Builders of machine-tool loading cells need a sealed two-finger parallel gripper, driven by compressed air, that picks small metal workpieces out of coolant and chips. Both fingers must move in step, so that the workpiece stays centred.

It must fit existing equipment. The robot's adapter has four M5 screws on 52 x 32 mm, two 4 mm dowels 52 mm apart on its long centre line, and two air outlets 36 mm apart, 9.5 mm off that line, sealed by 3 x 1 mm O-rings in seats 0.7 mm deep. Some cells use M5 hose fittings instead. Some bolt the gripper on from the finger side, with M4 screws on the same pattern, or from the front, with two M5 screws 52 mm apart and 20 mm from the robot face.

The customers' fingers have feet 8 mm thick, bolted on along the direction of travel by two M4 screws 12 mm apart, with 6 mm centring bores 3 mm deep. Their position switches are magnetic, 5 mm wide or 4 mm round. The machine supplies filtered air and keeps it in the line if the supply fails.

| Target | Value |
|---|---|
| Travel | 8 mm per finger |
| Grip at 6 bar, 25 mm beyond the finger-side face | 175 N per finger |
| Workpiece held by friction of 0.1 | 1.8 kg |
| Air | 3 to 8 bar |
| Longest finger, at 8 bar | 80 mm beyond that face |
| Static pull on each finger foot, away from the robot | 750 N |
| Time for one stroke at 6 bar | 0.05 s |
| Size, open, over finger screws and port plugs | 145 x 50 x 65 mm |
| Mass without fingers | 0.75 kg |
| Protection | IP67 |
| Service interval | 750,000 cycles |
| Manufacturing cost | 280 euros |
| Volume | 600 a year |

# The design

## What the fingers do to the body

Force rises with pressure, so 8 bar gives 175 × 8/6 = 233 N per finger. I place the jaw axis 16.5 mm above the finger-side face. An 80 mm finger then loads its jaw with 233 × 96.5 mm = 22.5 N m. This moment and the 750 N pull size the guides. IP67 decides what kind of guide it can be.

Holding 1.8 kg takes 17.7 N. Two faces at 175 N and friction 0.1 hold 35 N, a factor of 2.

## One piston, two fingers in step

| Choice | Option | Result |
|---|---|---|
| Drive | Piston in each jaw line, joined by rack and pinion | A 6 mm piston and 8 mm travel take 14 mm of guide length a side; two piston seals and a pinion to fit |
| | **Central piston with a wedge hook** | One piston moves both jaws; full guide length |
| Jaw | Flat T-shaped jaw with wipers | The seal has to follow square corners |
| | **Round barrel, toothed inner end** | A bought ring seals it; the teeth stop it turning |
| Body | Die casting | A 30,000 euro die is 50 euros each over a year's 600, and slots and bores still need cutting |
| | **Milled from bar** | No die; takes a hard-anodised running surface |

The machine holds the air if the supply fails, so I fit no grip spring.

The stack is 3 mm plate, 24 mm jaw chamber, 4.8 mm web, 21.2 mm cylinder space and 5 mm for the cover: 58 mm.

## Bore and wedge angle

The adapter's air outlets limit the bore. They lie 20.35 mm from the piston axis. With a 35 mm bore, whose mouth opens to 36.2 mm, the contact line of the cover's small O-rings is only 0.5 mm from the edge. The bore cannot grow.

With a 10 mm rod, closing force at 6 bar is 884 mm² × 0.6 MPa = 530 N, or 265 N per jaw. The wedge flanks stand 42° from the piston axis. With friction of 0.1 (5.7°), each jaw gets 265/tan 47.7° = 241 N. Guide friction takes about 45 N. I estimate 194 to 200 N over the stroke, which leaves about 20 N for seal drag.

- At 45°, the same working gives about 180 N and leaves next to nothing for the seals.
- At 35°, the piston needs 11.6 mm of stroke for force that nobody asked for.
- A 32 mm bore gives about 160 N.

At 42°, 9.2 mm of piston stroke gives 9.2 × tan 42° = 8.28 mm per jaw.

The wedge has a T-shaped wing along each slope. Its V pushes the jaws open and its wings pull them closed. Grooves of 4 mm take jaw lips of 3.88 mm. That is at most 0.12/cos 42° = 0.16 mm of backlash, always taken up the same way in a grip. On reversal it leaves 8.12 mm of travel; a piston stroke of 9 mm would leave 7.94 mm, 0.06 mm too little.

## Guides behind a round seal

Each jaw is one piece: three teeth a side, a neck and a 21.94 mm barrel. The teeth run in 2 mm slots and the barrel in a 22 mm bore, all in the housing. The 0.06 mm of play becomes 0.035 mm after hard anodising.

The guide spans 38 mm closed and 30 mm open. Open is worse: 9.9 mm of tooth and 4.8 mm of barrel remain engaged, with centres 22.6 mm apart.

- **Finger moment:** 22.5 N m / 22.6 mm = 1.0 kN at each end. That averages 9 MPa on the barrel (22 × 4.8 mm) and 8 MPa on the teeth (12.4 × 9.9 mm). With play, I estimate edge peaks of up to 40 MPa in a new guide, still to be tested.
- **Pull:** 750 N acts 15 mm outside the barrel's support and puts 1.25 kN on it, or 12 MPa.

Outside the seal the bore opens to 22.4 mm, so the lip stays about 0.2 mm clear of the barrel.

Each jaw carries two centring sleeves for its finger. Without them the finger would be aligned by its screws and held against the pull by clamp friction alone.

## Materials and processes

| Piece | Material | Process |
|---|---|---|
| Housing | Aluminium 7075-T6 | Milled, hard anodised |
| Cylinder cover | Aluminium 6061-T6 | Milled, anodised |
| Closing plate | Stainless 304 | Laser-cut, drilled |
| Base jaw | Stainless 420 | Turned, milled, hardened, ground |
| Wedge hook | Tool steel O1 | Milled, turned, hardened, ground, nickel-plated |
| Piston | Aluminium 7075-T6 | Turned |
| Centring sleeve | Stainless 303 | Turned |
| Gasket | Nitrile | Steel-rule die |
| Label | PET | Steel-rule die |

The mass limit rules out a steel housing: about 0.25 kg in aluminium would become 0.7 kg.

A grinding wheel cannot reach under the jaw's lips. Wire cutting after hardening would work, but the cost aim speaks against the machine time. I mill the T-slot to size first and choose an air-hardening steel, which distorts less than an oil-quenched one.

## Air, switches and a breathing chamber

There are two sets of ports, all plugged on delivery: M5 in front, and M3 in the cover under the adapter's outlets. Drilled passages join each pair. The left pair feeds the space above the piston and opens; the right pair runs down to a notch in the cylinder wall at floor level and closes.

Closing takes 8.1 cm³ at 7 bar absolute, or 57 cm³ of free air. In 0.05 s that is 1.1 l/s. A 2 mm passage can pass about 3 l/s.

The cover lies 0.05 mm below the rails beside it, so the adapter's O-rings are squeezed 25%.

The moving barrels and rod change the jaw chamber's volume by 5.5 cm³ a stroke. An M5 breather with a watertight membrane evens the pressure, but slowly.

Each jaw carries a 5 x 5 mm magnet facing its own switch groove, 5.2 mm wide. Set screws reached through the closing plate clamp the switch. There are no cables inside.

## Putting it together

1. Fit the cover pin, passage plugs, rod seal and jaw seals.
2. Push in the jaws, teeth first, until they are 16 mm short of closed.
3. Bring the wedge up from the plate side, slide the jaws onto its wings and push it home. It draws them in.
4. Fit the piston from the robot side and tighten its M6 screw to 8 N m.
5. Fit the cover, gasket and plate, then the outside fittings.

The cover gives access to the piston seal; the wedge and jaws come out by the reverse order. Grease and seals are renewed every million cycles.

## Check against the brief

| Target | Verdict |
|---|---|
| 8 mm travel | Met at nominal sizes: 9.2 × tan 42° − 0.16 = 8.12 mm, with the backlash on reversal taken off; tolerances, still to be set, may shorten the piston stroke by 0.13 mm at most |
| 175 N per finger | To be tested; 194 to 200 N estimated before seal drag, which is still to be worked out |
| 1.8 kg | Follows from the grip force at 6 bar; to be tested with it |
| 3 to 8 bar | To be tested; grip at 3 bar is about half, and its 17.5 N of friction lets 1.8 kg fall. So the manual limits the workpiece to 1.8 × 3/6 = 0.9 kg at 3 bar, and calls for a pressure switch in the machine's closing line that keeps the robot from lifting when the air is too low for the workpiece. The buyer has yet to agree to both |
| 80 mm finger at 8 bar | To be tested for edge wear; mean pressure 9 MPa |
| 750 N pull | To be tested; mean pressure 12 MPa |
| 0.05 s | To be tested; passage flow suffices |
| 145 x 50 x 65 mm | Met: 128.6 x 44.5 x 58 mm |
| 0.75 kg | Met by estimate: 0.63 kg |
| IP67 | To be tested |
| 750,000 cycles | To be tested; service planned at a million |
| 280 euros | Not costed; bar stock, cutting dies and the milled T-slot serve it |
| 600 a year | Not shown: no casting die, but the machine hours for 12 a week have to be added up |
| Adapter, brackets, fingers, switches | Met as drawn: M5 on 52 x 32 mm, dowels and front M5 52 mm apart, air 36 mm apart, finger M4 12 mm apart, switch grooves 5.2 mm; switching to be tested |

Weak spots:

- For fast cycling in coolant or under water, a vent or purge line must replace the breather. The brief's cells work this way, so I must ask the buyer for that line.
- The wall under the jaw bores is 2.5 mm, but only 1.35 mm over the gasket groove and 1.05 mm under the seal grooves. The pull test must cover it, after a stress sum at 1.25 kN; if that fails, the wall must grow into the 7 mm of spare height.
- The counterbores for finger-side mounting cut into the switch grooves and the front mounting bores. The front screws seat 9 mm behind the cuts, and the switches are clamped beside them.
- The piston stops metal to metal, without cushioning. I still have to calculate the blows on its screw and the cover; if they are too hard, it needs buffers.

design.py (build123d, millimetres) builds the pieces and their assembly, and ends with product, the parts list, where each made piece names the folder of its shop programs. Its other words: bodies: what moves as one, the first standing still; joins: how the copies of a body hold; joints: a tree, each at 0 in the pose drawn; stops: copies that meet at the end of a range; couples: gears, screws, belts and cables; order: each copy with the way it comes from, and how far; show: about six seconds of the product at work; yearly: how many are made in a year; spec: the ratings, loads, sizes and flows of such a product; aside: pushed off its place meanwhile; drives: what moves each axis; tools: tool points with their payload.

FILE: design.py
"""Sealed pneumatic two-finger parallel gripper, size 80: wedge hook, 8 mm a jaw, robot face up, jaws closed."""
from math import cos, pi, radians, sin, sqrt, tan

from build123d import *


# ISO metric coarse threads: pitch, tap drill, clearance hole
PITCH = {3: 0.5, 4: 0.7, 5: 0.8, 6: 1.0}
TAP_DRILL = {3: 2.5, 4: 3.3, 5: 4.2, 6: 5.0}
CLEAR = {3: 3.4, 4: 4.5, 5: 5.5, 6: 6.6}
DRILL_POINT = 140
EDGE = 0.3
FINE_EDGE = 0.2

# Housing; heights from its plate face
LENGTH, DEPTH, HEIGHT, CORNER_R = 86, 42, 55, 5
PEDESTAL_L, SHOULDER_Z = 63, 30
SEAT_L, SEAT_Z = 45, 50
RECESS_L, RECESS_W, RECESS_DEPTH, LABEL_Z = 43.5, 11, 0.8, 23
LABEL_T, LABEL_GAP = 0.25, 0.2

# Sensor grooves for the customer's magnetic switches, 5 wide or 4 round; set screws from the plate side clamp them to the upper wall
GROOVE_W, GROOVE_DEPTH, GROOVE_Z = 5.2, 5, 14
CLAMP_X, CLAMP_Y = 38, 17.5
CLAMP_L = 8

# Robot face: M5 threads and seats for ISO 8734 dowels; counterbores for ISO 4762 M4 from below and M5 from the front
MOUNT_X, MOUNT_Y, MOUNT_BORE_D, DOWEL_D = 26, 16, 7.4, 4
MOUNT_THREAD, MOUNT_BORE_Z, DOWEL_DRILL, DOWEL_DEPTH = 10, 41, 3.8, 8
SIDE_Z, SIDE_BORE_D = 35, 9
SIDE_BORE_DEPTH = 18

# Air
PORT_X, PORT_Z = 20, 45
PORT_THREAD, PORT_DRILL = 6.7, 8
DIRECT_X, DIRECT_Y, DIRECT_SUNK = 18, 9.5, 0.2
DIRECT_PLUG_L = 3
GALLERY_D, RISER_D, OVERRUN = 2.8, 2, 1
CROSS_Z, CROSS_THREAD, CROSS_PLUG_L, PLUG_SUNK, INLET_L = 45.3, 5.5, 4, 0.4, 19
SCALLOP_H, SCALLOP_DEPTH = 2.2, 0.5  # deeper than the piston seal stands out
NOTCH_D, NOTCH_H, NOTCH_AT = 14, 1.5, (12.5, 6.5)
VENT_X, VENT_Y, VENT_Z, VENT_D, BREATHER_L = -20.3, 4, 41.5, 3.3, 5

# Cylinder
STROKE = 9.2  # the hook's backlash takes up to 0.16 of each jaw's travel
BORE_D, FLOOR_Z, ROD_D = 35, 28.8, 10
LEAD_ANGLE = 30
LEAD_L = EDGE / tan(radians(LEAD_ANGLE))
RAMP_ANGLE, BORE_RAMP = 20, 0.6  # the mouth is wider than the piston seal and the cover's O-ring
BORE_RAMP_L = BORE_RAMP / tan(radians(RAMP_ANGLE))

# Jaw guide, all in the housing: three slots a side for the jaws' teeth, and at each end a bore H7 for a jaw's barrel
JAW_Z = 13.5
RIB_X, CORE_W, CORE_H, GUIDE_R = 19.5, 15, 24, 4.5  # the ribs between the slots end where the bores begin
GUIDE_W, TOOTH_T, TOOTH_PITCH, TEETH, RUNOUT_R = 21, 2, 5.3, 3, 7.5
JAW_BORE_D, EXIT_D = 22, 22.4  # the lip outside the seal never touches the barrel
PLAY, SIDE_PLAY = 0.06, 0.08  # hard anodising takes 0.025 of each
ROD_PLAY, HOOK_PLAY, ROOM = 0.09, 0.12, 0.2  # before anodising and plating, and between faces that only pass
GUIDE_L = 2 * (RIB_X + GUIDE_R)

# Seals: quad rings of the AS568 sections, O-rings to ISO 3601
QUAD, QUAD_DEPTH, QUAD_GROOVE = 1.78, 1.5, 2.2
PISTON_QUAD, PISTON_GROOVE_D, PISTON_GROOVE_W = 2.62, 30.5, 3.2
COVER_CORD, COVER_GROOVE_D, COVER_GROOVE_W, COVER_GROOVE_Z = 1.5, 32.6, 2, -2.5
AIR_RING_D, AIR_CORD, AIR_SEAT_D, AIR_SEAT_DEPTH = 2.5, 1, 4.5, 0.8
JAW_GROOVE_D, JAW_SEAL_X = 24.9, 40.7
ROD_SEAL_Z = (CORE_H + FLOOR_Z) / 2
GLAND_LAND, GLAND_W, GLAND_DEPTH = 1.2, 3.5, 1.15  # the gasket's groove, with a wall on both sides all round
GASKET_W, GASKET_T = 2.1, 1.5

# Cylinder cover; heights from the face that lies on the housing
# Its top is held 0.03 to 0.07 under the rails, so that O-rings 3 x 1 in an adapter's seats of 5 x 0.7 seal the direct ports
COVER_L, COVER_W, COVER_SUNK = 44.2, 41.6, 0.05
COVER_T = HEIGHT - SEAT_Z - COVER_SUNK
COVER_SCREW_X, COVER_SCREW_Y = 14.3, 17
POCKET_W, POCKET_DEPTH = 8, 2.5
COVER_THREAD, COVER_DRILL = 9, 11
SPIGOT_D, SPIGOT_H, DISH_D, DISH_Z = 34.9, 4.3, 28, 1
PIN_AT, PIN_D, PIN_L = (8, 18.6), 2, 6  # ISO 2338 m6, off centre: the cover seats one way round only
PIN_DRILL, PIN_SEAT, PIN_HOLE_D, PIN_HOLE_DEPTH = 1.8, 3.5, 2.2, 3

# Closing plate
PLATE_T = 3
PLATE_SCREW_X, PLATE_SCREW_Y, PLATE_THREAD, PLATE_DRILL = 16, 15.5, 8, 9.5
SINK_D, HEAD_SUNK = 6.92, 0.1  # ISO 10642 M3

# Piston; heights from its lower stop face
PISTON_D, PISTON_T, BOSS_H, HUB_D, HUB_ROOT = 34.9, 6, 0.5, 16, 1
ROD_SEAT, HEAD_SEAT_Z, HEAD_BORE_D = 2, 4.5, 11
PISTON_Z = FLOOR_Z + STROKE
PISTON_H = SEAT_Z + DISH_Z - PISTON_Z
PISTON_SEAL_Z = BOSS_H + PISTON_T / 2

# Wedge hook; heights from its narrow end
WEDGE_ANGLE = 42  # from the piston's axis
WEDGE_W, WEDGE_H, WEDGE_Z, TIP_X = 10.5, 13, 10.5, 0.5
WEB_W, HOOK_T, WING_T, ROOT_R = 4, 4, 3.5, 0.5
RELIEF_D, RELIEF_W = 9.4, 1.5
ROD_THREAD, ROD_DRILL = 10.2, 12
ROD_TOP = PISTON_Z + ROD_SEAT - WEDGE_Z
SIN, COS = sin(radians(WEDGE_ANGLE)), cos(radians(WEDGE_ANGLE))
LAND, WING_LEAD = 1, 0.8
SLOPE_L = WEDGE_H / COS - LAND

# Base jaw, in one piece: teeth, neck and barrel; from the axis at its inner end
JAW_X, FACE_X = 0.5, 44
TEETH_D, NECK_D, NECK_L, NECK_R = 21.2, 14, 6, 1  # the teeth pass the jaw seal without touching it
TOOTH_RAMP, TOOTH_RAMP_L, END_BEVEL = 0.3, 0.8, 0.5
MAGNET_D, MAGNET_T, MAGNET_HOLE_D, MAGNET_SEAT_Y = 5, 5, 5.1, 5.1
JAW_L, TEETH_L = FACE_X - JAW_X, RIB_X - JAW_X
JAW_W, JAW_CORE_W, BARREL_D = GUIDE_W - SIDE_PLAY, CORE_W - 2 * ROOT_R, JAW_BORE_D - PLAY
GAP_W = TOOTH_PITCH - TOOTH_T + PLAY
BARREL_X, MAGNET_X = TEETH_L + NECK_L, TEETH_L + NECK_L / 2
BARREL_RAMP_L = (BARREL_D - TEETH_D) / 2 / tan(radians(RAMP_ANGLE))
SLOT_W, THROAT_W, SLOT_FLOOR = WEDGE_W + 2 * ROOM, WEB_W + 2 * ROOT_R + ROOM, HOOK_T + WING_T + 2 * ROOM
SLOT_AT = (TIP_X - JAW_X, 0, WEDGE_Z - JAW_Z)

# Finger face: M4 threads in seats for 6 mm centring sleeves; the screws stand off by the thickness of the customer's finger
FINGER_PITCH, FINGER_T = 12, 8
FINGER_THREAD, FINGER_DRILL = 10, 12
SLEEVE_D, SLEEVE_BORE, SLEEVE_L, SLEEVE_SEAT, SLEEVE_PLAY = 6, 4.2, 5.3, 2.5, 0.03

# Fittings
PLUG_D, PLUG_HEAD, PLUG_L, PLUG_KEY = 8, 1.5, 6, 3
WASHER_T = 1

SIDES = (1, -1)
MOUNT_HOLES = [(i * MOUNT_X, j * MOUNT_Y) for i in SIDES for j in SIDES]
DOWEL_HOLES = [(i * MOUNT_X, 0) for i in SIDES]
COVER_HOLES = [(i * COVER_SCREW_X, j * COVER_SCREW_Y) for i in SIDES for j in SIDES]
DIRECT_HOLES = [(i * DIRECT_X, DIRECT_Y) for i in SIDES]
PLATE_HOLES = [(i * PLATE_SCREW_X, j * PLATE_SCREW_Y) for i in SIDES for j in SIDES]
CLAMP_HOLES = [(i * CLAMP_X, j * CLAMP_Y) for j in SIDES for i in (1, 0, -1)]
TOOTH_LEVELS = [(n - (TEETH - 1) / 2) * TOOTH_PITCH for n in range(TEETH)]
GAP_LEVELS = [(n - TEETH / 2) * TOOTH_PITCH for n in range(TEETH + 1)]
EXIT_L, JAW_BORE_L = LENGTH / 2 - JAW_SEAL_X, LENGTH / 2 - RIB_X
VENT_L = PEDESTAL_L / 2 + VENT_X
GALLERY_L = DEPTH / 2 + DIRECT_Y + OVERRUN / 2
RISER_L = {1: SEAT_Z - FLOOR_Z - OVERRUN / 2, -1: SEAT_Z - PORT_Z}  # the right side closes, the left side opens
CROSS_L = PEDESTAL_L / 2 - DIRECT_X + OVERRUN / 2


def point_of(d):
    """Height of a drill's point."""
    return d / 2 / tan(radians(DRILL_POINT / 2))


def mouth(at, outward):
    """The place of a hole or fastener whose axis leaves the metal along outward."""
    return Plane(origin=at, z_dir=outward).location


def turned(outline):
    """A solid of revolution about z from (radius, z) corners."""
    with BuildPart(mode=Mode.PRIVATE) as solid:
        with BuildSketch(Plane.XZ):
            Polygon(*outline, align=None)
        revolve(axis=Axis.Z)
    return solid.part


def drill(places, *steps, edge=EDGE, lead=None, point=True):
    """Cuts a stepped hole with a chamfered mouth at each place; steps are (diameter, depth), widest first."""
    outline, top = [(0, 0)], 0
    if edge:
        outline.append((steps[0][0] / 2 + edge, 0))
        top = lead or edge
    for d, depth in steps:
        outline += [(d / 2, -top), (d / 2, -depth)]
        top = depth
    cutter = turned(outline + [(0, -top - point * point_of(d))])
    add([place * cutter for place in places], mode=Mode.SUBTRACT)


def slope_plane(at, side=1):
    """Square to a wing: x across the wedge, y from the V's flank out through the wing, z up the slope."""
    return Plane(origin=at, x_dir=(0, -side, 0), z_dir=(side * SIN, 0, COS))


def rims(part, *heights):
    """The outer edges of the level faces at these heights."""
    level = [f for f in part.faces().filter_by(Plane.XY) if any(abs(f.center().Z - z) < 1e-4 for z in heights)]
    return [e for f in level for e in f.outer_wire().edges()]


def band(width):
    """Length, width and corner radius of the outer and the inner edge of a band along the gasket's groove."""
    offsets = [GLAND_LAND + (GLAND_W + i * width) / 2 for i in SIDES]
    return [(GUIDE_L + 2 * offset, CORE_W + 2 * offset, GUIDE_R + offset) for offset in offsets]


def scallop_centre(depth):
    """The middle of the scallop's arc where its lower ramp lies so deep in the cylinder's wall."""
    toward = Vector(-sqrt((BORE_D / 2) ** 2 - DIRECT_Y ** 2), DIRECT_Y).normalized()
    drop = (SCALLOP_DEPTH - depth) / tan(radians(LEAD_ANGLE))
    return toward * ((BORE_D - NOTCH_D) / 2 + depth) + Vector(0, 0, CROSS_Z - SCALLOP_H / 2 - drop)


def make_housing():
    front, back = -DEPTH / 2, DEPTH / 2
    up, down, fore, left = (0, 0, 1), (0, 0, -1), (0, -1, 0), (-1, 0, 0)
    with BuildPart() as housing:
        # Pedestal with its two rails
        with BuildSketch(Plane.XZ):
            with Locations((0, SHOULDER_Z - 1)):
                Rectangle(PEDESTAL_L, HEIGHT - SHOULDER_Z + 1, align=(Align.CENTER, Align.MIN))
            with Locations((0, SEAT_Z)):
                Rectangle(SEAT_L, HEIGHT - SEAT_Z, align=(Align.CENTER, Align.MIN), mode=Mode.SUBTRACT)
        extrude(amount=DEPTH / 2, both=True)
        ends = housing.faces().filter_by(Plane.XZ).edges()
        chamfer(ends + housing.edges().filter_by(Axis.Y).group_by(Axis.Z)[-1], EDGE)
        # Guide section
        with BuildPart() as guide:
            with BuildSketch():
                RectangleRounded(LENGTH, DEPTH, CORNER_R)
            extrude(amount=SHOULDER_Z)
            chamfer(rims(guide, SHOULDER_Z), EDGE)
            chamfer(rims(guide, 0), FINE_EDGE)
        # Sensor grooves
        with BuildSketch(Plane.YZ):
            with Locations((front, GROOVE_Z), (back, GROOVE_Z)):
                Rectangle(2 * GROOVE_DEPTH, GROOVE_W)
                RegularPolygon(GROOVE_W / 2 + EDGE, 4)
        extrude(amount=LENGTH / 2, both=True, mode=Mode.SUBTRACT)
        # Label recess
        with BuildSketch(Plane.XZ.offset(DEPTH / 2)):
            with Locations((0, LABEL_Z)):
                SlotOverall(RECESS_L, RECESS_W)
        extrude(amount=-RECESS_DEPTH, mode=Mode.SUBTRACT)
        chamfer(housing.edges(Select.LAST).group_by(Axis.Y)[0], FINE_EDGE)
        # Jaw chamber, the slots for the jaws' teeth, and the gasket's groove
        with BuildSketch():
            RectangleRounded(GUIDE_L, CORE_W, GUIDE_R)
        extrude(amount=CORE_H, mode=Mode.SUBTRACT)
        chamfer(housing.edges(Select.LAST).group_by(Axis.Z)[0], EDGE)
        with BuildSketch(*[Plane.XY.offset(JAW_Z + z - TOOTH_T / 2) for z in TOOTH_LEVELS]):
            RectangleRounded(2 * (RIB_X + RUNOUT_R), GUIDE_W, RUNOUT_R)
        extrude(amount=TOOTH_T, mode=Mode.SUBTRACT)
        with BuildSketch():
            outer, inner = band(GLAND_W)
            RectangleRounded(*outer)
            RectangleRounded(*inner, mode=Mode.SUBTRACT)
        extrude(amount=GLAND_DEPTH, mode=Mode.SUBTRACT)
        # Cylinder, rod passage and jaw bores with their seal grooves
        drill([mouth((0, 0, SEAT_Z), up)], (BORE_D, SEAT_Z - FLOOR_Z), edge=BORE_RAMP, lead=BORE_RAMP_L, point=False)
        drill([mouth((0, 0, CORE_H), down)], (ROD_D, FLOOR_Z - CORE_H), lead=LEAD_L)
        drill([mouth((i * LENGTH / 2, 0, JAW_Z), (i, 0, 0)) for i in SIDES], (EXIT_D, EXIT_L), (JAW_BORE_D, JAW_BORE_L), lead=LEAD_L, point=False)
        with Locations((0, 0, ROD_SEAL_Z)):
            Cylinder(ROD_D / 2 + QUAD_DEPTH, QUAD_GROOVE, mode=Mode.SUBTRACT)
        with Locations(*[(i * JAW_SEAL_X, 0, JAW_Z) for i in SIDES]):
            Cylinder(JAW_GROOVE_D / 2, QUAD_GROOVE, rotation=(0, 90, 0), mode=Mode.SUBTRACT)
        # Mounting holes
        drill([mouth((x, y, HEIGHT), up) for x, y in MOUNT_HOLES], (5, MOUNT_THREAD), (TAP_DRILL[5], HEIGHT - MOUNT_BORE_Z))
        drill([mouth((x, y, 0), down) for x, y in MOUNT_HOLES], (MOUNT_BORE_D, MOUNT_BORE_Z), edge=0, point=False)
        drill([mouth((x, y, HEIGHT), up) for x, y in DOWEL_HOLES], (DOWEL_D, DOWEL_DEPTH), (DOWEL_DRILL, DOWEL_DEPTH + OVERRUN))
        drill([mouth((i * MOUNT_X, front, SIDE_Z), fore) for i in SIDES], (SIDE_BORE_D, SIDE_BORE_DEPTH), (CLEAR[5], DEPTH), edge=FINE_EDGE)
        # Threads for the cover and the sensor clamps
        drill([mouth((x, y, SEAT_Z), up) for x, y in COVER_HOLES], (4, COVER_THREAD), (TAP_DRILL[4], COVER_DRILL))
        drill([mouth((x, y, 0), down) for x, y in CLAMP_HOLES], (3, GROOVE_Z - OVERRUN), (TAP_DRILL[3], GROOVE_Z + OVERRUN), edge=FINE_EDGE)
        drill([mouth((x, y, 0), down) for x, y in PLATE_HOLES], (3, PLATE_THREAD), (TAP_DRILL[3], PLATE_DRILL), edge=FINE_EDGE)
        drill([mouth((*PIN_AT, SEAT_Z), up)], (PIN_D, PIN_SEAT), (PIN_DRILL, PIN_SEAT + OVERRUN), edge=FINE_EDGE)
        # Air ports
        for i in SIDES:
            drill([mouth((i * PORT_X, front, PORT_Z), fore)], (5, PORT_THREAD), (TAP_DRILL[5], PORT_DRILL), (GALLERY_D, GALLERY_L), edge=FINE_EDGE)
            drill([mouth((i * PEDESTAL_L / 2, DIRECT_Y, CROSS_Z), (i, 0, 0))], (3, CROSS_THREAD), (TAP_DRILL[3], CROSS_L), edge=FINE_EDGE)
            drill([mouth((i * DIRECT_X, DIRECT_Y, SEAT_Z), up)], (RISER_D, RISER_L[i]), edge=0)
        with BuildSketch(Plane.XY.offset(FLOOR_Z)):
            with Locations(NOTCH_AT):
                Circle(NOTCH_D / 2)
        extrude(amount=NOTCH_H, mode=Mode.SUBTRACT)
        # The inlet over the piston ends in a ramped scallop, so that the piston seal passes clear of its edge
        drill([mouth((-PEDESTAL_L / 2, DIRECT_Y, CROSS_Z), left)], (RISER_D, INLET_L), edge=0)
        deepest = scallop_centre(SCALLOP_DEPTH)
        for way in (Vector(0, 0, SCALLOP_H), scallop_centre(-EDGE) - deepest):
            with BuildSketch(Plane(origin=deepest)):
                Circle(NOTCH_D / 2)
            extrude(amount=way.length, dir=way.normalized(), mode=Mode.SUBTRACT)
        # Vent and purge port M5 of the jaw chamber, in the pedestal's left end, which no bracket or finger covers
        drill([mouth((VENT_X, VENT_Y, CORE_H), down)], (VENT_D, VENT_Z - CORE_H), edge=0)
        drill([mouth((-PEDESTAL_L / 2, VENT_Y, VENT_Z), left)], (5, PORT_THREAD), (TAP_DRILL[5], PORT_DRILL), (RISER_D, VENT_L), edge=FINE_EDGE)
    return housing.part


def make_cylinder_cover():
    with BuildPart() as cover:
        with BuildSketch():
            Rectangle(COVER_L, COVER_W)
        extrude(amount=COVER_T)
        # Screw pockets, open to the front and the back
        with BuildSketch(Plane.XY.offset(COVER_T)):
            for x, y in COVER_HOLES:
                SlotCenterPoint((x, 2 * y), (x, y), POCKET_W)
        extrude(amount=-POCKET_DEPTH, mode=Mode.SUBTRACT)
        chamfer(rims(cover, COVER_T), EDGE)
        # Spigot with its O-ring groove, and the dish that takes the piston's hub
        r, root = SPIGOT_D / 2, COVER_GROOVE_D / 2
        upper, lower = COVER_GROOVE_Z + COVER_GROOVE_W / 2, COVER_GROOVE_Z - COVER_GROOVE_W / 2
        with BuildSketch(Plane.XZ):
            Polygon((0, 0), (r, 0), (r, upper), (root, upper), (root, lower), (r, lower), (r, EDGE - SPIGOT_H),
                    (r - EDGE, -SPIGOT_H), (0, -SPIGOT_H), align=None)
        revolve(axis=Axis.Z)
        drill([mouth((0, 0, -SPIGOT_H), (0, 0, -1))], (DISH_D, SPIGOT_H + DISH_Z), point=False)
        with Locations(*COVER_HOLES):
            Hole(CLEAR[4] / 2)
        # Direct air ports M3
        drill([mouth((x, y, COVER_T), (0, 0, 1)) for x, y in DIRECT_HOLES], (3, COVER_T))
        drill([mouth((x, y, 0), (0, 0, -1)) for x, y in DIRECT_HOLES], (AIR_SEAT_D, AIR_SEAT_DEPTH), edge=0, point=False)
        drill([mouth((*PIN_AT, 0), (0, 0, -1))], (PIN_HOLE_D, PIN_HOLE_DEPTH), edge=FINE_EDGE)
    return cover.part


def make_closing_plate():
    with BuildPart() as plate:
        with BuildSketch():
            RectangleRounded(LENGTH, DEPTH, CORNER_R)
        extrude(amount=PLATE_T)
        chamfer(rims(plate, 0), EDGE)
        with Locations(*MOUNT_HOLES):
            Hole(MOUNT_BORE_D / 2)
        with Locations(*CLAMP_HOLES):
            Hole(CLEAR[3] / 2)
        with Locations(*[mouth((x, y, 0), (0, 0, -1)) for x, y in PLATE_HOLES]):
            CounterSinkHole(CLEAR[3] / 2, SINK_D / 2, counter_sink_angle=90)
    return plate.part


def make_piston():
    r, hub, root, top = PISTON_D / 2, HUB_D / 2, PISTON_GROOVE_D / 2, BOSS_H + PISTON_T
    with BuildPart() as piston:
        with BuildSketch(Plane.XZ):
            Polygon((0, 0), (hub - BOSS_H, 0), (hub, BOSS_H), (r - EDGE, BOSS_H), (r, BOSS_H + LEAD_L), (r, top - LEAD_L), (r - EDGE, top),
                    (hub + HUB_ROOT, top), (hub, top + HUB_ROOT), (hub, PISTON_H - EDGE), (hub - EDGE, PISTON_H), (0, PISTON_H), align=None)
            with Locations((r, PISTON_SEAL_Z)):
                Rectangle(2 * (r - root), PISTON_GROOVE_W, mode=Mode.SUBTRACT)
        revolve(axis=Axis.Z)
        drill([mouth((0, 0, PISTON_H), (0, 0, 1))], (HEAD_BORE_D, PISTON_H - HEAD_SEAT_Z), (CLEAR[6], PISTON_H))
        drill([mouth((0, 0, 0), (0, 0, -1))], (ROD_D, ROD_SEAT), point=False)
    return piston.part


def on_slope(along, out):
    """(x, z) on the wedge, so far up its right flank and so far out from it."""
    return TIP_X + along * SIN + out * COS, along * COS - out * SIN


def wedge_outline():
    """The right half of the wedge seen from the front, as (x, z) corners from below."""
    reach = HOOK_T + WING_T
    return [(TIP_X + reach / COS, 0), on_slope(SLOPE_L - WING_LEAD, reach), on_slope(SLOPE_L, reach - WING_LEAD), on_slope(SLOPE_L, -LAND * COS / SIN)]


def make_wedge_hook():
    half, r = wedge_outline(), (ROD_D - ROD_PLAY) / 2
    with BuildPart() as wedge:
        with BuildSketch(Plane.XZ):
            Polygon(*half, *[(-x, z) for x, z in reversed(half)], align=None)
        extrude(amount=WEDGE_W / 2, both=True)
        # Four grooves leave a T-shaped wing on each slope
        for i in SIDES:
            with BuildSketch(slope_plane((i * TIP_X, 0, 0), i)):
                with Locations(*[(j * WEDGE_W / 2, HOOK_T / 2) for j in SIDES]):
                    RectangleRounded(WEDGE_W - WEB_W, HOOK_T, ROOT_R)
            extrude(amount=SLOPE_L + LAND, mode=Mode.SUBTRACT)
        # Rod with a grinding relief and a lead-in for its seal
        with BuildSketch(Plane.XZ):
            Polygon((0, WEDGE_H), (RELIEF_D / 2, WEDGE_H), (RELIEF_D / 2, WEDGE_H + RELIEF_W), (r, WEDGE_H + RELIEF_W),
                    (r, ROD_TOP - LEAD_L), (r - EDGE, ROD_TOP), (0, ROD_TOP), align=None)
        revolve(axis=Axis.Z)
        drill([mouth((0, 0, ROD_TOP), (0, 0, 1))], (6, ROD_THREAD), (TAP_DRILL[6], ROD_DRILL), edge=FINE_EDGE)
    return wedge.part


def gap_outline(z, stock=0, past=OVERRUN):
    """A gap between the jaw's teeth seen from the front, as (x, z) corners; it flares at the inner end, and runs out into the neck."""
    half, flare = GAP_W / 2 - stock, TOOTH_RAMP / TOOTH_RAMP_L
    side = [(-past, GAP_W / 2 + TOOTH_RAMP + past * flare), (TOOTH_RAMP_L + stock / flare, half), (TEETH_L + NECK_L - OVERRUN, half)]
    return [(x, z - w) for x, w in side] + [(x, z + w) for x, w in reversed(side)]


def make_base_jaw():
    teeth, neck, r = TEETH_D / 2, NECK_D / 2, BARREL_D / 2
    with BuildPart() as jaw:
        # Turned blank, with a ramp that leads the barrel through its seal
        with BuildSketch(Plane.XZ) as profile:
            Polygon((0, 0), (0, teeth - END_BEVEL), (END_BEVEL, teeth), (TEETH_L, teeth), (TEETH_L, neck), (BARREL_X, neck), (BARREL_X, teeth),
                    (BARREL_X + BARREL_RAMP_L, r), (JAW_L - FINE_EDGE, r), (JAW_L, r - FINE_EDGE), (JAW_L, 0), align=None)
            fillet(profile.vertices().group_by(Axis.Y)[1], NECK_R)
        revolve(axis=Axis.X)
        # Four gaps leave three teeth a side; the flat tips of the middle ones guide the jaw sideways
        with BuildPart(mode=Mode.PRIVATE) as gaps:
            with BuildSketch(Plane.XZ.offset(JAW_CORE_W / 2)):
                for z in GAP_LEVELS:
                    Polygon(*gap_outline(z), align=None)
            extrude(amount=r)
            fillet(gaps.edges().group_by(Axis.Y)[-1], ROOT_R)
            mirror(about=Plane.XZ)
        add(gaps.part, mode=Mode.SUBTRACT)
        with BuildSketch(Plane.YZ):
            with Locations(*[(j * JAW_W, 0) for j in SIDES]):
                Rectangle(JAW_W, TOOTH_PITCH)
        extrude(amount=MAGNET_X, mode=Mode.SUBTRACT)
        # Slanted T-slot: room for the V, throat between the lips, room for the wing
        # It is milled to size before hardening in place of a wire cut after it, and the cutter leaves its roots sharp
        with BuildSketch(slope_plane(SLOT_AT)):
            with Locations((0, SLOT_FLOOR)):
                Rectangle(SLOT_W, JAW_L, align=(Align.CENTER, Align.MAX))
            with Locations(*[(j * SLOT_W / 2, HOOK_T / 2) for j in SIDES]):
                Rectangle(SLOT_W - THROAT_W, HOOK_T - HOOK_PLAY, mode=Mode.SUBTRACT)
        extrude(amount=JAW_L, both=True, mode=Mode.SUBTRACT)
        drill([mouth((JAW_L, 0, i * FINGER_PITCH / 2), (1, 0, 0)) for i in SIDES],
              (SLEEVE_D, SLEEVE_SEAT), (4, FINGER_THREAD), (TAP_DRILL[4], FINGER_DRILL), edge=FINE_EDGE)
        # The magnet stands out of a shallow seat in the neck: the steel backs its inner pole and stays clear of the outer one
        drill([mouth((MAGNET_X, -r, GROOVE_Z - JAW_Z), (0, -1, 0))], (MAGNET_HOLE_D, r - MAGNET_SEAT_Y), edge=0, point=False)
    return jaw.part


def make_centring_sleeve():
    with BuildPart() as sleeve:
        with BuildSketch():
            Circle((SLEEVE_D - SLEEVE_PLAY) / 2)
        extrude(amount=SLEEVE_L)
        chamfer(rims(sleeve, 0, SLEEVE_L), EDGE)
        Hole(SLEEVE_BORE / 2)
    return sleeve.part


def make_gasket():
    with BuildPart() as gasket:
        with BuildSketch():
            outer, inner = band(GASKET_W)
            RectangleRounded(*outer)
            RectangleRounded(*inner, mode=Mode.SUBTRACT)
        extrude(amount=GASKET_T)
    return gasket.part


def make_label():
    with BuildPart() as label:
        with BuildSketch():
            SlotOverall(RECESS_L - 2 * LABEL_GAP, RECESS_W - 2 * LABEL_GAP)
        extrude(amount=LABEL_T)
    return label.part


# Bought parts

def shank(d, length):
    """(radius, z) corners of a screw's tip, from the axis outward."""
    return [(0, -length), (0.38 * d, -length), (d / 2, 0.12 * d - length)]


def with_socket(blank, top, key, depth):
    """A screw blank with a hexagon socket sunk from its top."""
    with BuildPart() as screw:
        add(blank)
        with BuildSketch(Plane.XY.offset(top)):
            RegularPolygon(key / 2, 6, major_radius=False)
        extrude(amount=-depth, mode=Mode.SUBTRACT)
        with Locations((0, 0, top)):
            Cone(0, 0.6 * key, 0.6 * key, align=(Align.CENTER, Align.CENTER, Align.MAX), mode=Mode.SUBTRACT)
    return screw.part


def make_cap_screw(d, length, head, key):
    with BuildPart() as blank:
        add(turned(shank(d, length) + [(d / 2, 0), (head / 2, 0), (head / 2, d), (0, d)]))
        fillet(rims(blank, d), d / 8)
    return with_socket(blank.part, d, key, 0.55 * d)


def make_button_screw(d=4, length=10, head=7.6, height=2.2, key=2.5):
    rim, crown = (head / 2, 0.15 * height), (0.75 * key, height)
    with BuildPart() as blank:
        with BuildSketch(Plane.XZ):
            with BuildLine():
                Polyline(crown, (0, height), *shank(d, length), (d / 2, 0), (head / 2, 0), rim)
                RadiusArc(crown, rim, 0.55 * head)
            make_face()
        revolve(axis=Axis.Z)
    return with_socket(blank.part, height, key, 0.7 * height)


def make_countersunk_screw(d=3, length=10, key=2):
    r = SINK_D / 2 - HEAD_SUNK
    return with_socket(turned(shank(d, length) + [(d / 2, d / 2 - r), (r, 0), (0, 0)]), 0, key, 0.65 * key)


def make_set_screw(length, d=3, key=1.5):
    return with_socket(turned(shank(d, length) + [(d / 2, -FINE_EDGE), (d / 2 - FINE_EDGE, 0), (0, 0)]), 0, key, key)


def make_cover_pin():
    with BuildPart() as pin:
        with BuildSketch():
            Circle(PIN_D / 2)
        extrude(amount=PIN_L)
        chamfer(rims(pin, 0, PIN_L), FINE_EDGE)
    return pin.part


def make_port_plug(d=5):
    r = PLUG_D / 2
    head = [(d / 2, 0), (r, 0), (r, PLUG_HEAD - FINE_EDGE), (r - FINE_EDGE, PLUG_HEAD), (0, PLUG_HEAD)]
    return with_socket(turned(shank(d, PLUG_L) + head), PLUG_HEAD, PLUG_KEY, 2 * PLUG_HEAD)


def make_breather(d=5, key=2.5, bore=2.4, membrane=0.3):
    """A headless screw whose bore is closed by a membrane that passes air and stops water."""
    with BuildPart() as breather:
        add(with_socket(turned(shank(d, BREATHER_L) + [(d / 2, 0), (0, 0)]), 0, key, BREATHER_L / 2))
        Hole(bore / 2, depth=BREATHER_L - membrane)
    return breather.part


def make_sealing_washer(inner, outer):
    with BuildPart() as washer:
        with BuildSketch():
            Circle(outer / 2)
            Circle(inner / 2, mode=Mode.SUBTRACT)
        extrude(amount=WASHER_T)
    return washer.part


def make_o_ring(inner, cord):
    with BuildPart() as ring:
        Torus((inner + cord) / 2, cord / 2)
    return ring.part


def make_quad_ring(inner, cord):
    """Four lobes on a square section, at the diameter that its groove gives it."""
    lobe = 0.2 * cord
    with BuildPart() as ring:
        with BuildSketch(Plane.XZ):
            with Locations(((inner + cord) / 2, 0)):
                Rectangle(cord - lobe, cord - lobe)
                with GridLocations(cord - 2 * lobe, cord - 2 * lobe, 2, 2):
                    Circle(lobe)
        revolve(axis=Axis.Z)
    return ring.part


def make_magnet():
    with BuildPart() as magnet:
        with BuildSketch():
            Circle(MAGNET_D / 2)
        extrude(amount=MAGNET_T)
    return magnet.part


def on_housing(x, y, z, outward=(0, 0, 1)):
    """A place in the product from the housing's own sizes."""
    return mouth((x, y, z + PLATE_T), outward)


if __name__ == "__main__":
    base_jaw, sleeve, magnet = make_base_jaw(), make_centring_sleeve(), make_magnet()
    cap_screw, cover_screw, plate_screw = make_cap_screw(4, 16, 7, 3), make_button_screw(), make_countersunk_screw()
    passage_plug, direct_plug, clamp_screw = make_set_screw(CROSS_PLUG_L), make_set_screw(DIRECT_PLUG_L), make_set_screw(CLAMP_L)
    port_plug, port_ring = make_port_plug(), make_sealing_washer(5.2, 7.8)
    jaw_seal, air_ring = make_quad_ring(JAW_GROOVE_D - 2 * QUAD, QUAD), make_o_ring(AIR_RING_D, AIR_CORD)

    jaws = [Rot(0, 0, turn) * Pos(JAW_X, 0, PLATE_T + JAW_Z) for turn in (0, 180)]
    finger_holes = [jaw * mouth((JAW_L, 0, -i * FINGER_PITCH / 2), (1, 0, 0)) for jaw in jaws for i in SIDES]
    magnet_seat = mouth((MAGNET_X, -MAGNET_SEAT_Y, GROOVE_Z - JAW_Z), (0, -1, 0))
    ports = [on_housing(i * PORT_X, -DEPTH / 2, PORT_Z, (0, -1, 0)) for i in SIDES]
    on_washer = Pos(0, 0, WASHER_T)

    assembly = Compound(children=[
        Location((0, 0, PLATE_T)) * make_housing(),  # Housing-1
        Location((0, 0, 0)) * make_closing_plate(),  # Closing plate-1
        Location((0, 0, PLATE_T + GLAND_DEPTH - GASKET_T)) * make_gasket(),  # Gasket-1
        *[mouth((x, y, HEAD_SUNK), (0, 0, -1)) * plate_screw for x, y in PLATE_HOLES],  # Plate screw
        *[on_housing(x, y, PLUG_SUNK, (0, 0, -1)) * clamp_screw for x, y in CLAMP_HOLES],  # Sensor screw
        Location((0, 0, PLATE_T + SEAT_Z)) * make_cylinder_cover(),  # Cylinder cover-1
        on_housing(*PIN_AT, SEAT_Z - PIN_SEAT) * make_cover_pin(),  # Cover pin-1
        *[on_housing(x, y, SEAT_Z + COVER_T - DIRECT_SUNK) * direct_plug for x, y in DIRECT_HOLES],  # Direct port plug
        on_housing(0, 0, SEAT_Z + COVER_GROOVE_Z) * make_o_ring(COVER_GROOVE_D, COVER_CORD),  # Cover O-ring-1
        *[on_housing(x, y, SEAT_Z + AIR_SEAT_DEPTH / 2) * air_ring for x, y in DIRECT_HOLES],  # Air O-ring
        *[on_housing(x, y, SEAT_Z + COVER_T - POCKET_DEPTH) * cover_screw for x, y in COVER_HOLES],  # Cover screw
        on_housing(0, 0, ROD_SEAL_Z) * make_quad_ring(ROD_D + 2 * (QUAD_DEPTH - QUAD), QUAD),  # Rod seal-1
        *[on_housing(i * JAW_SEAL_X, 0, JAW_Z, (i, 0, 0)) * jaw_seal for i in SIDES],  # Jaw seal
        *[place * port_ring for place in ports],  # Port ring
        *[place * on_washer * port_plug for place in ports],  # Port plug
        on_housing(PLUG_SUNK - PEDESTAL_L / 2, VENT_Y, VENT_Z, (-1, 0, 0)) * make_breather(),  # Breather-1
        *[on_housing(i * (PEDESTAL_L / 2 - PLUG_SUNK), DIRECT_Y, CROSS_Z, (i, 0, 0)) * passage_plug for i in SIDES],  # Passage plug
        Location((0, RECESS_DEPTH - DEPTH / 2, PLATE_T + LABEL_Z), (90, 0, 0)) * make_label(),  # Label-1
        Location((0, 0, PLATE_T + WEDGE_Z)) * make_wedge_hook(),  # Wedge hook-1
        Location((0, 0, PLATE_T + PISTON_Z)) * make_piston(),  # Piston-1
        on_housing(0, 0, PISTON_Z + PISTON_SEAL_Z) * make_quad_ring(PISTON_GROOVE_D, PISTON_QUAD),  # Piston seal-1
        on_housing(0, 0, PISTON_Z + HEAD_SEAT_Z) * make_sealing_washer(6.7, 10),  # Piston screw seal-1
        on_housing(0, 0, PISTON_Z + HEAD_SEAT_Z + WASHER_T) * make_cap_screw(6, 12, 10, 5),  # Piston screw-1
        *[place * base_jaw for place in jaws],  # Base jaw
        *[place * magnet_seat * magnet for place in jaws],  # Magnet
        *[place * Pos(0, 0, -SLEEVE_SEAT) * sleeve for place in finger_holes],  # Centring sleeve
        *[place * Pos(0, 0, FINGER_T) * cap_screw for place in finger_holes],  # Finger screw
    ])


def copies(name, *numbers):
    return [f"{name}-{n}" for n in numbers]


def jaw_body(n):
    return [f"Base jaw-{n}", f"Magnet-{n}", *[part for name in ("Centring sleeve", "Finger screw") for part in copies(name, 2 * n - 1, 2 * n)]]


def jaw_steps(n, side):
    return [{"group": f"jaw {n}", "steps": [{"put": [f"Base jaw-{n}"]}, {"put": [f"Magnet-{n}"], "from": [0, -side, 0], "travel": 10}]},
            {"put": [f"@jaw {n}"], "from": [side, 0, 0], "travel": 50}]


# Ratings. The jaw force holds over the whole stroke, 25 below the plate, with seal drag and the friction of 0.1 of greased faces.
BAR, MOST_BAR, STROKE_SECONDS, PAYLOAD_KG, JAW_NEWTONS = 6, 8, 0.05, 1.8, 175
LONGEST_FINGER, MOST_PULL = 80, 750
OPENING_AREA, CLOSING_AREA = pi / 4 * BORE_D ** 2, pi / 4 * (BORE_D ** 2 - ROD_D ** 2)
JAW_STROKE = round(STROKE * SIN / COS, 2)
HOOKING_OUT = 16  # so far the jaws stand out while the wedge goes in between them
UP, DOWN, FRONT, RIGHT, LEFT = [0, 0, 1], [0, 0, -1], [0, -1, 0], [1, 0, 0], [-1, 0, 0]
M5_STUB = [{"male": True, "d": 5, "pitch": PITCH[5], "from": [0, 0, 0], "to": [0, 0, -PLUG_L]}]
NITRILE = {"material": "rubber NBR", "finish": "black rubber"}

product = {
    "name": "Sealed pneumatic parallel gripper, size 80",
    "yearly": 600,
    "pieces": {
        "Housing": {"folder": "housing", "material": "aluminium 7075-T6", "finish": "#77735a anodised"},
        "Cylinder cover": {"folder": "cylinder_cover", "material": "aluminium 6061-T6", "finish": "#2a2d33 anodised"},
        "Closing plate": {"folder": "closing_plate", "material": "stainless steel 304", "finish": "stainless steel"},
        "Piston": {"folder": "piston", "material": "aluminium 7075-T6", "finish": "aluminium"},
        "Wedge hook": {"folder": "wedge_hook", "material": "tool steel O1", "finish": "nickel"},
        "Base jaw": {"folder": "base_jaw", "material": "stainless steel 420", "finish": "stainless steel"},
        "Centring sleeve": {"folder": "centring_sleeve", "material": "stainless steel 303", "finish": "stainless steel"},
        "Gasket": {"folder": "gasket", **NITRILE},
        "Label": {"folder": "label", "material": "PET", "finish": "#1f3a68 plastic"},
        "Cover screw": {"bought": "ISO7380 M4x10", "finish": "stainless steel"},
        "Plate screw": {"bought": "ISO10642 M3x10", "finish": "stainless steel"},
        "Finger screw": {"bought": "ISO4762 M4x16", "finish": "blackened steel"},
        "Piston screw": {"bought": "ISO4762 M6x12", "finish": "blackened steel"},
        "Passage plug": {"bought": "ISO4026 M3x4", "finish": "stainless steel"},
        "Direct port plug": {"bought": "ISO4026 M3x3", "finish": "blackened steel"},
        "Sensor screw": {"bought": "ISO4026 M3x8", "finish": "stainless steel"},
        "Cover pin": {"bought": "ISO2338 2x6", "finish": "stainless steel"},
        "Port plug": {"bought": "blanking plug M5, hexagon socket, nickel-plated brass", "material": "brass C360", "finish": "nickel", "grams": 1.2, "threads": M5_STUB},
        "Breather": {"bought": "headless breather screw M5 x 5 with ePTFE membrane, IP67, nickel-plated brass", "material": "brass C360", "finish": "nickel", "grams": 0.6,
                     "threads": [{**M5_STUB[0], "to": [0, 0, -BREATHER_L]}]},
        "Port ring": {"bought": "sealing washer M5, polyamide, 5.2 x 7.8 x 1", "material": "PA6", "finish": "dark grey plastic", "grams": 0.03},
        "Piston screw seal": {"bought": "bonded sealing washer M6, steel and NBR, 6.7 x 10 x 1", "material": "stainless steel 304", "finish": "stainless steel", "grams": 0.3},
        "Piston seal": {"bought": "quad ring 29.82 x 2.62 NBR 70", "grams": 0.7, **NITRILE},
        "Rod seal": {"bought": "quad ring 10.2 x 1.78 NBR 70", "grams": 0.12, **NITRILE},
        "Jaw seal": {"bought": "quad ring 21.95 x 1.78 NBR 70", "grams": 0.24, **NITRILE},
        "Cover O-ring": {"bought": "ORING 32.5x1.5", **NITRILE},
        "Air O-ring": {"bought": "ORING 2.5x1", **NITRILE},
        "Magnet": {"bought": "MAGNET 5x5"},
    },
    "bodies": {
        "housing": ["Housing-1"],
        "piston": ["Piston-1", "Piston seal-1", "Piston screw-1", "Piston screw seal-1", "Wedge hook-1"],
        # The finger sleeves and finger screws are loose until a finger is clamped on
        "right jaw": jaw_body(1),
        "left jaw": jaw_body(2),
    },
    "joins": [["Label-1", "Housing-1", "glue"], ["Magnet-1", "Base jaw-1", "glue"], ["Magnet-2", "Base jaw-2", "glue"],
              ["Cover pin-1", "Housing-1", "press"]],
    "joints": [
        {"name": "piston", "type": "slide", "on": "housing", "moves": "piston", "at": [0, 0, PLATE_T + PISTON_Z], "axis": DOWN, "range": [0, STROKE]},
        {"name": "right jaw", "type": "slide", "on": "housing", "moves": "right jaw", "at": [RIB_X, 0, PLATE_T + JAW_Z], "axis": RIGHT, "range": [0, JAW_STROKE]},
        {"name": "left jaw", "type": "slide", "on": "housing", "moves": "left jaw", "at": [-RIB_X, 0, PLATE_T + JAW_Z], "axis": LEFT, "range": [0, JAW_STROKE]},
    ],
    "stops": [{"joint": "piston", "at": 0, "between": ["Piston-1", "Cylinder cover-1"]},
              {"joint": "piston", "at": STROKE, "between": ["Piston-1", "Housing-1"]}],
    "couples": [{"follows": "right jaw", "drive": "piston", "ratio": JAW_STROKE / STROKE, "between": ["Base jaw-1", "Wedge hook-1"]},
                {"follows": "left jaw", "drive": "piston", "ratio": JAW_STROKE / STROKE, "between": ["Base jaw-2", "Wedge hook-1"]}],
    # Supply: filtered air, 3 to 8 bar, from the machine's 5/2 valve; the left ports open, the right ports close. No electrics.
    # All four ports are plugged as delivered: the fitter opens the front pair for hoses, or the direct pair for an adapter's air ways.
    "drives": [{"joint": "piston", "by": ["Housing-1", "Piston-1"], "rated": round(CLOSING_AREA * BAR / 10), "peak": round(CLOSING_AREA * MOST_BAR / 10),
                "speed": STROKE / STROKE_SECONDS, "brake": False}],
    "tools": [{"on": "Base jaw-1", "at": [FACE_X, 0, PLATE_T + JAW_Z], "payload_kg": PAYLOAD_KG}],
    # Lubricant: lithium grease NLGI 2 with PTFE, fit for NBR, 2 g in all. It goes on the teeth, barrels, T-slots, wedge, rod, cylinder
    # and every ring as they are fitted, and is renewed with the seals each million cycles; the supply needs no oil.
    "order": [
        {"put": ["Housing-1"]},
        {"put": ["Cover pin-1"], "from": UP, "travel": 15},
        {"put": ["Passage plug-1"], "from": RIGHT, "travel": 20},
        {"put": ["Passage plug-2"], "from": LEFT, "travel": 20},
        {"put": ["Rod seal-1"], "from": UP, "travel": 35},
        {"put": ["Jaw seal-1"], "from": RIGHT, "travel": 10},
        {"put": ["Jaw seal-2"], "from": LEFT, "travel": 10},
        *jaw_steps(1, 1),
        *jaw_steps(2, -1),
        # The wedge goes in between the drawn-out jaws; they are slid onto its wings, and it draws them in as its rod is pushed home
        {"put": ["Wedge hook-1"], "from": DOWN, "travel": 50,
         "aside": {f"{name}-{n}": [side * HOOKING_OUT, 0, 0] for n, side in enumerate(SIDES, 1) for name in ("Base jaw", "Magnet")}},
        {"group": "sealed piston", "steps": [{"put": ["Piston-1"]}, {"put": ["Piston seal-1"], "from": DOWN, "travel": 10}]},
        {"put": ["@sealed piston"], "from": UP, "travel": 25},
        {"put": ["Piston screw seal-1"], "from": UP, "travel": 20},
        {"put": ["Piston screw-1"], "from": UP, "travel": 30},
        {"group": "sealed cover", "steps": [
            {"put": ["Cylinder cover-1"]},
            {"put": copies("Direct port plug", 1, 2), "from": UP, "travel": 10},
            {"put": copies("Air O-ring", 1, 2), "from": DOWN, "travel": 10},
            {"put": ["Cover O-ring-1"], "from": DOWN, "travel": 10}]},
        {"put": ["@sealed cover"], "from": UP, "travel": 15},
        {"put": copies("Cover screw", 1, 2, 3, 4), "from": UP, "travel": 20},
        {"put": copies("Sensor screw", 1, 2, 3, 4, 5, 6), "from": DOWN, "travel": 15},
        {"put": ["Gasket-1"], "from": DOWN, "travel": 10},
        {"put": ["Closing plate-1"], "from": DOWN, "travel": 10},
        {"put": copies("Plate screw", 1, 2, 3, 4), "from": DOWN, "travel": 15},
        {"put": copies("Port ring", 1, 2), "from": FRONT, "travel": 10},
        {"put": copies("Port plug", 1, 2), "from": FRONT, "travel": 10},
        {"put": ["Breather-1"], "from": LEFT, "travel": 20},
        {"put": ["Label-1"], "from": FRONT, "travel": 10},
        {"put": copies("Centring sleeve", 1, 2), "from": RIGHT, "travel": 10},
        {"put": copies("Centring sleeve", 3, 4), "from": LEFT, "travel": 10},
        {"put": copies("Finger screw", 1, 2), "from": RIGHT, "travel": 15},
        {"put": copies("Finger screw", 3, 4), "from": LEFT, "travel": 15},
    ],
    "show": [{"move": {"piston": STROKE}, "seconds": 1.5}, {"move": {"piston": 0}, "seconds": 1.5},
             {"move": {"piston": STROKE}, "seconds": 0.8}, {"move": {"piston": STROKE / 4}, "seconds": 0.8},
             {"move": {"piston": STROKE}, "seconds": 0.7}, {"move": {"piston": 0}, "seconds": 0.7}],
    "spec": {
        "size": [112, None, PLATE_T + HEIGHT],
        "grams": 630,
        "ip": 67,  # for fast cycling in coolant or under water, the machine's vent or purge line takes the breather's place
        "mates": [["Housing-1", "M5"], ["Cylinder cover-1", "M3"], ["Base jaw-1", "M4"], ["Base jaw-2", "M4"]],
        # Each jaw takes half of the piston's force
        "work": [{"drive": "piston", "by": "fluid", "out": jaw, "travel": JAW_STROKE, "newtons": JAW_NEWTONS, "rated": round(CLOSING_AREA * BAR / 10 / 2)}
                 for jaw in ("right jaw", "left jaw")],
        "loads": [{"in": "Housing-1", "bar": MOST_BAR},
                  {"joint": "piston", "newtons": round(OPENING_AREA * MOST_BAR / 10)},
                  {"on": "Base jaw-2", "newtons": round(JAW_NEWTONS * MOST_BAR / BAR), "way": LEFT, "at": [-FACE_X, 0, -LONGEST_FINGER]},
                  {"on": "Base jaw-1", "newtons": MOST_PULL, "way": DOWN, "at": [FACE_X, 0, PLATE_T + JAW_Z]}],
        # From behind each plug to the room over the piston (left) and under it (right)
        "flows": [{"of": "air", "bar": BAR, "bore": RISER_D, "in": inlet, "out": [i * (DISH_D / 2 - 2), 0, PLATE_T + z]}
                  for i, z in ((-1, SEAT_Z - 2), (1, FLOOR_Z + STROKE / 2))
                  for inlet in ([i * PORT_X, PORT_THREAD - DEPTH / 2, PLATE_T + PORT_Z], [i * DIRECT_X, DIRECT_Y, PLATE_T + SEAT_Z + AIR_SEAT_DEPTH])],
    },
}
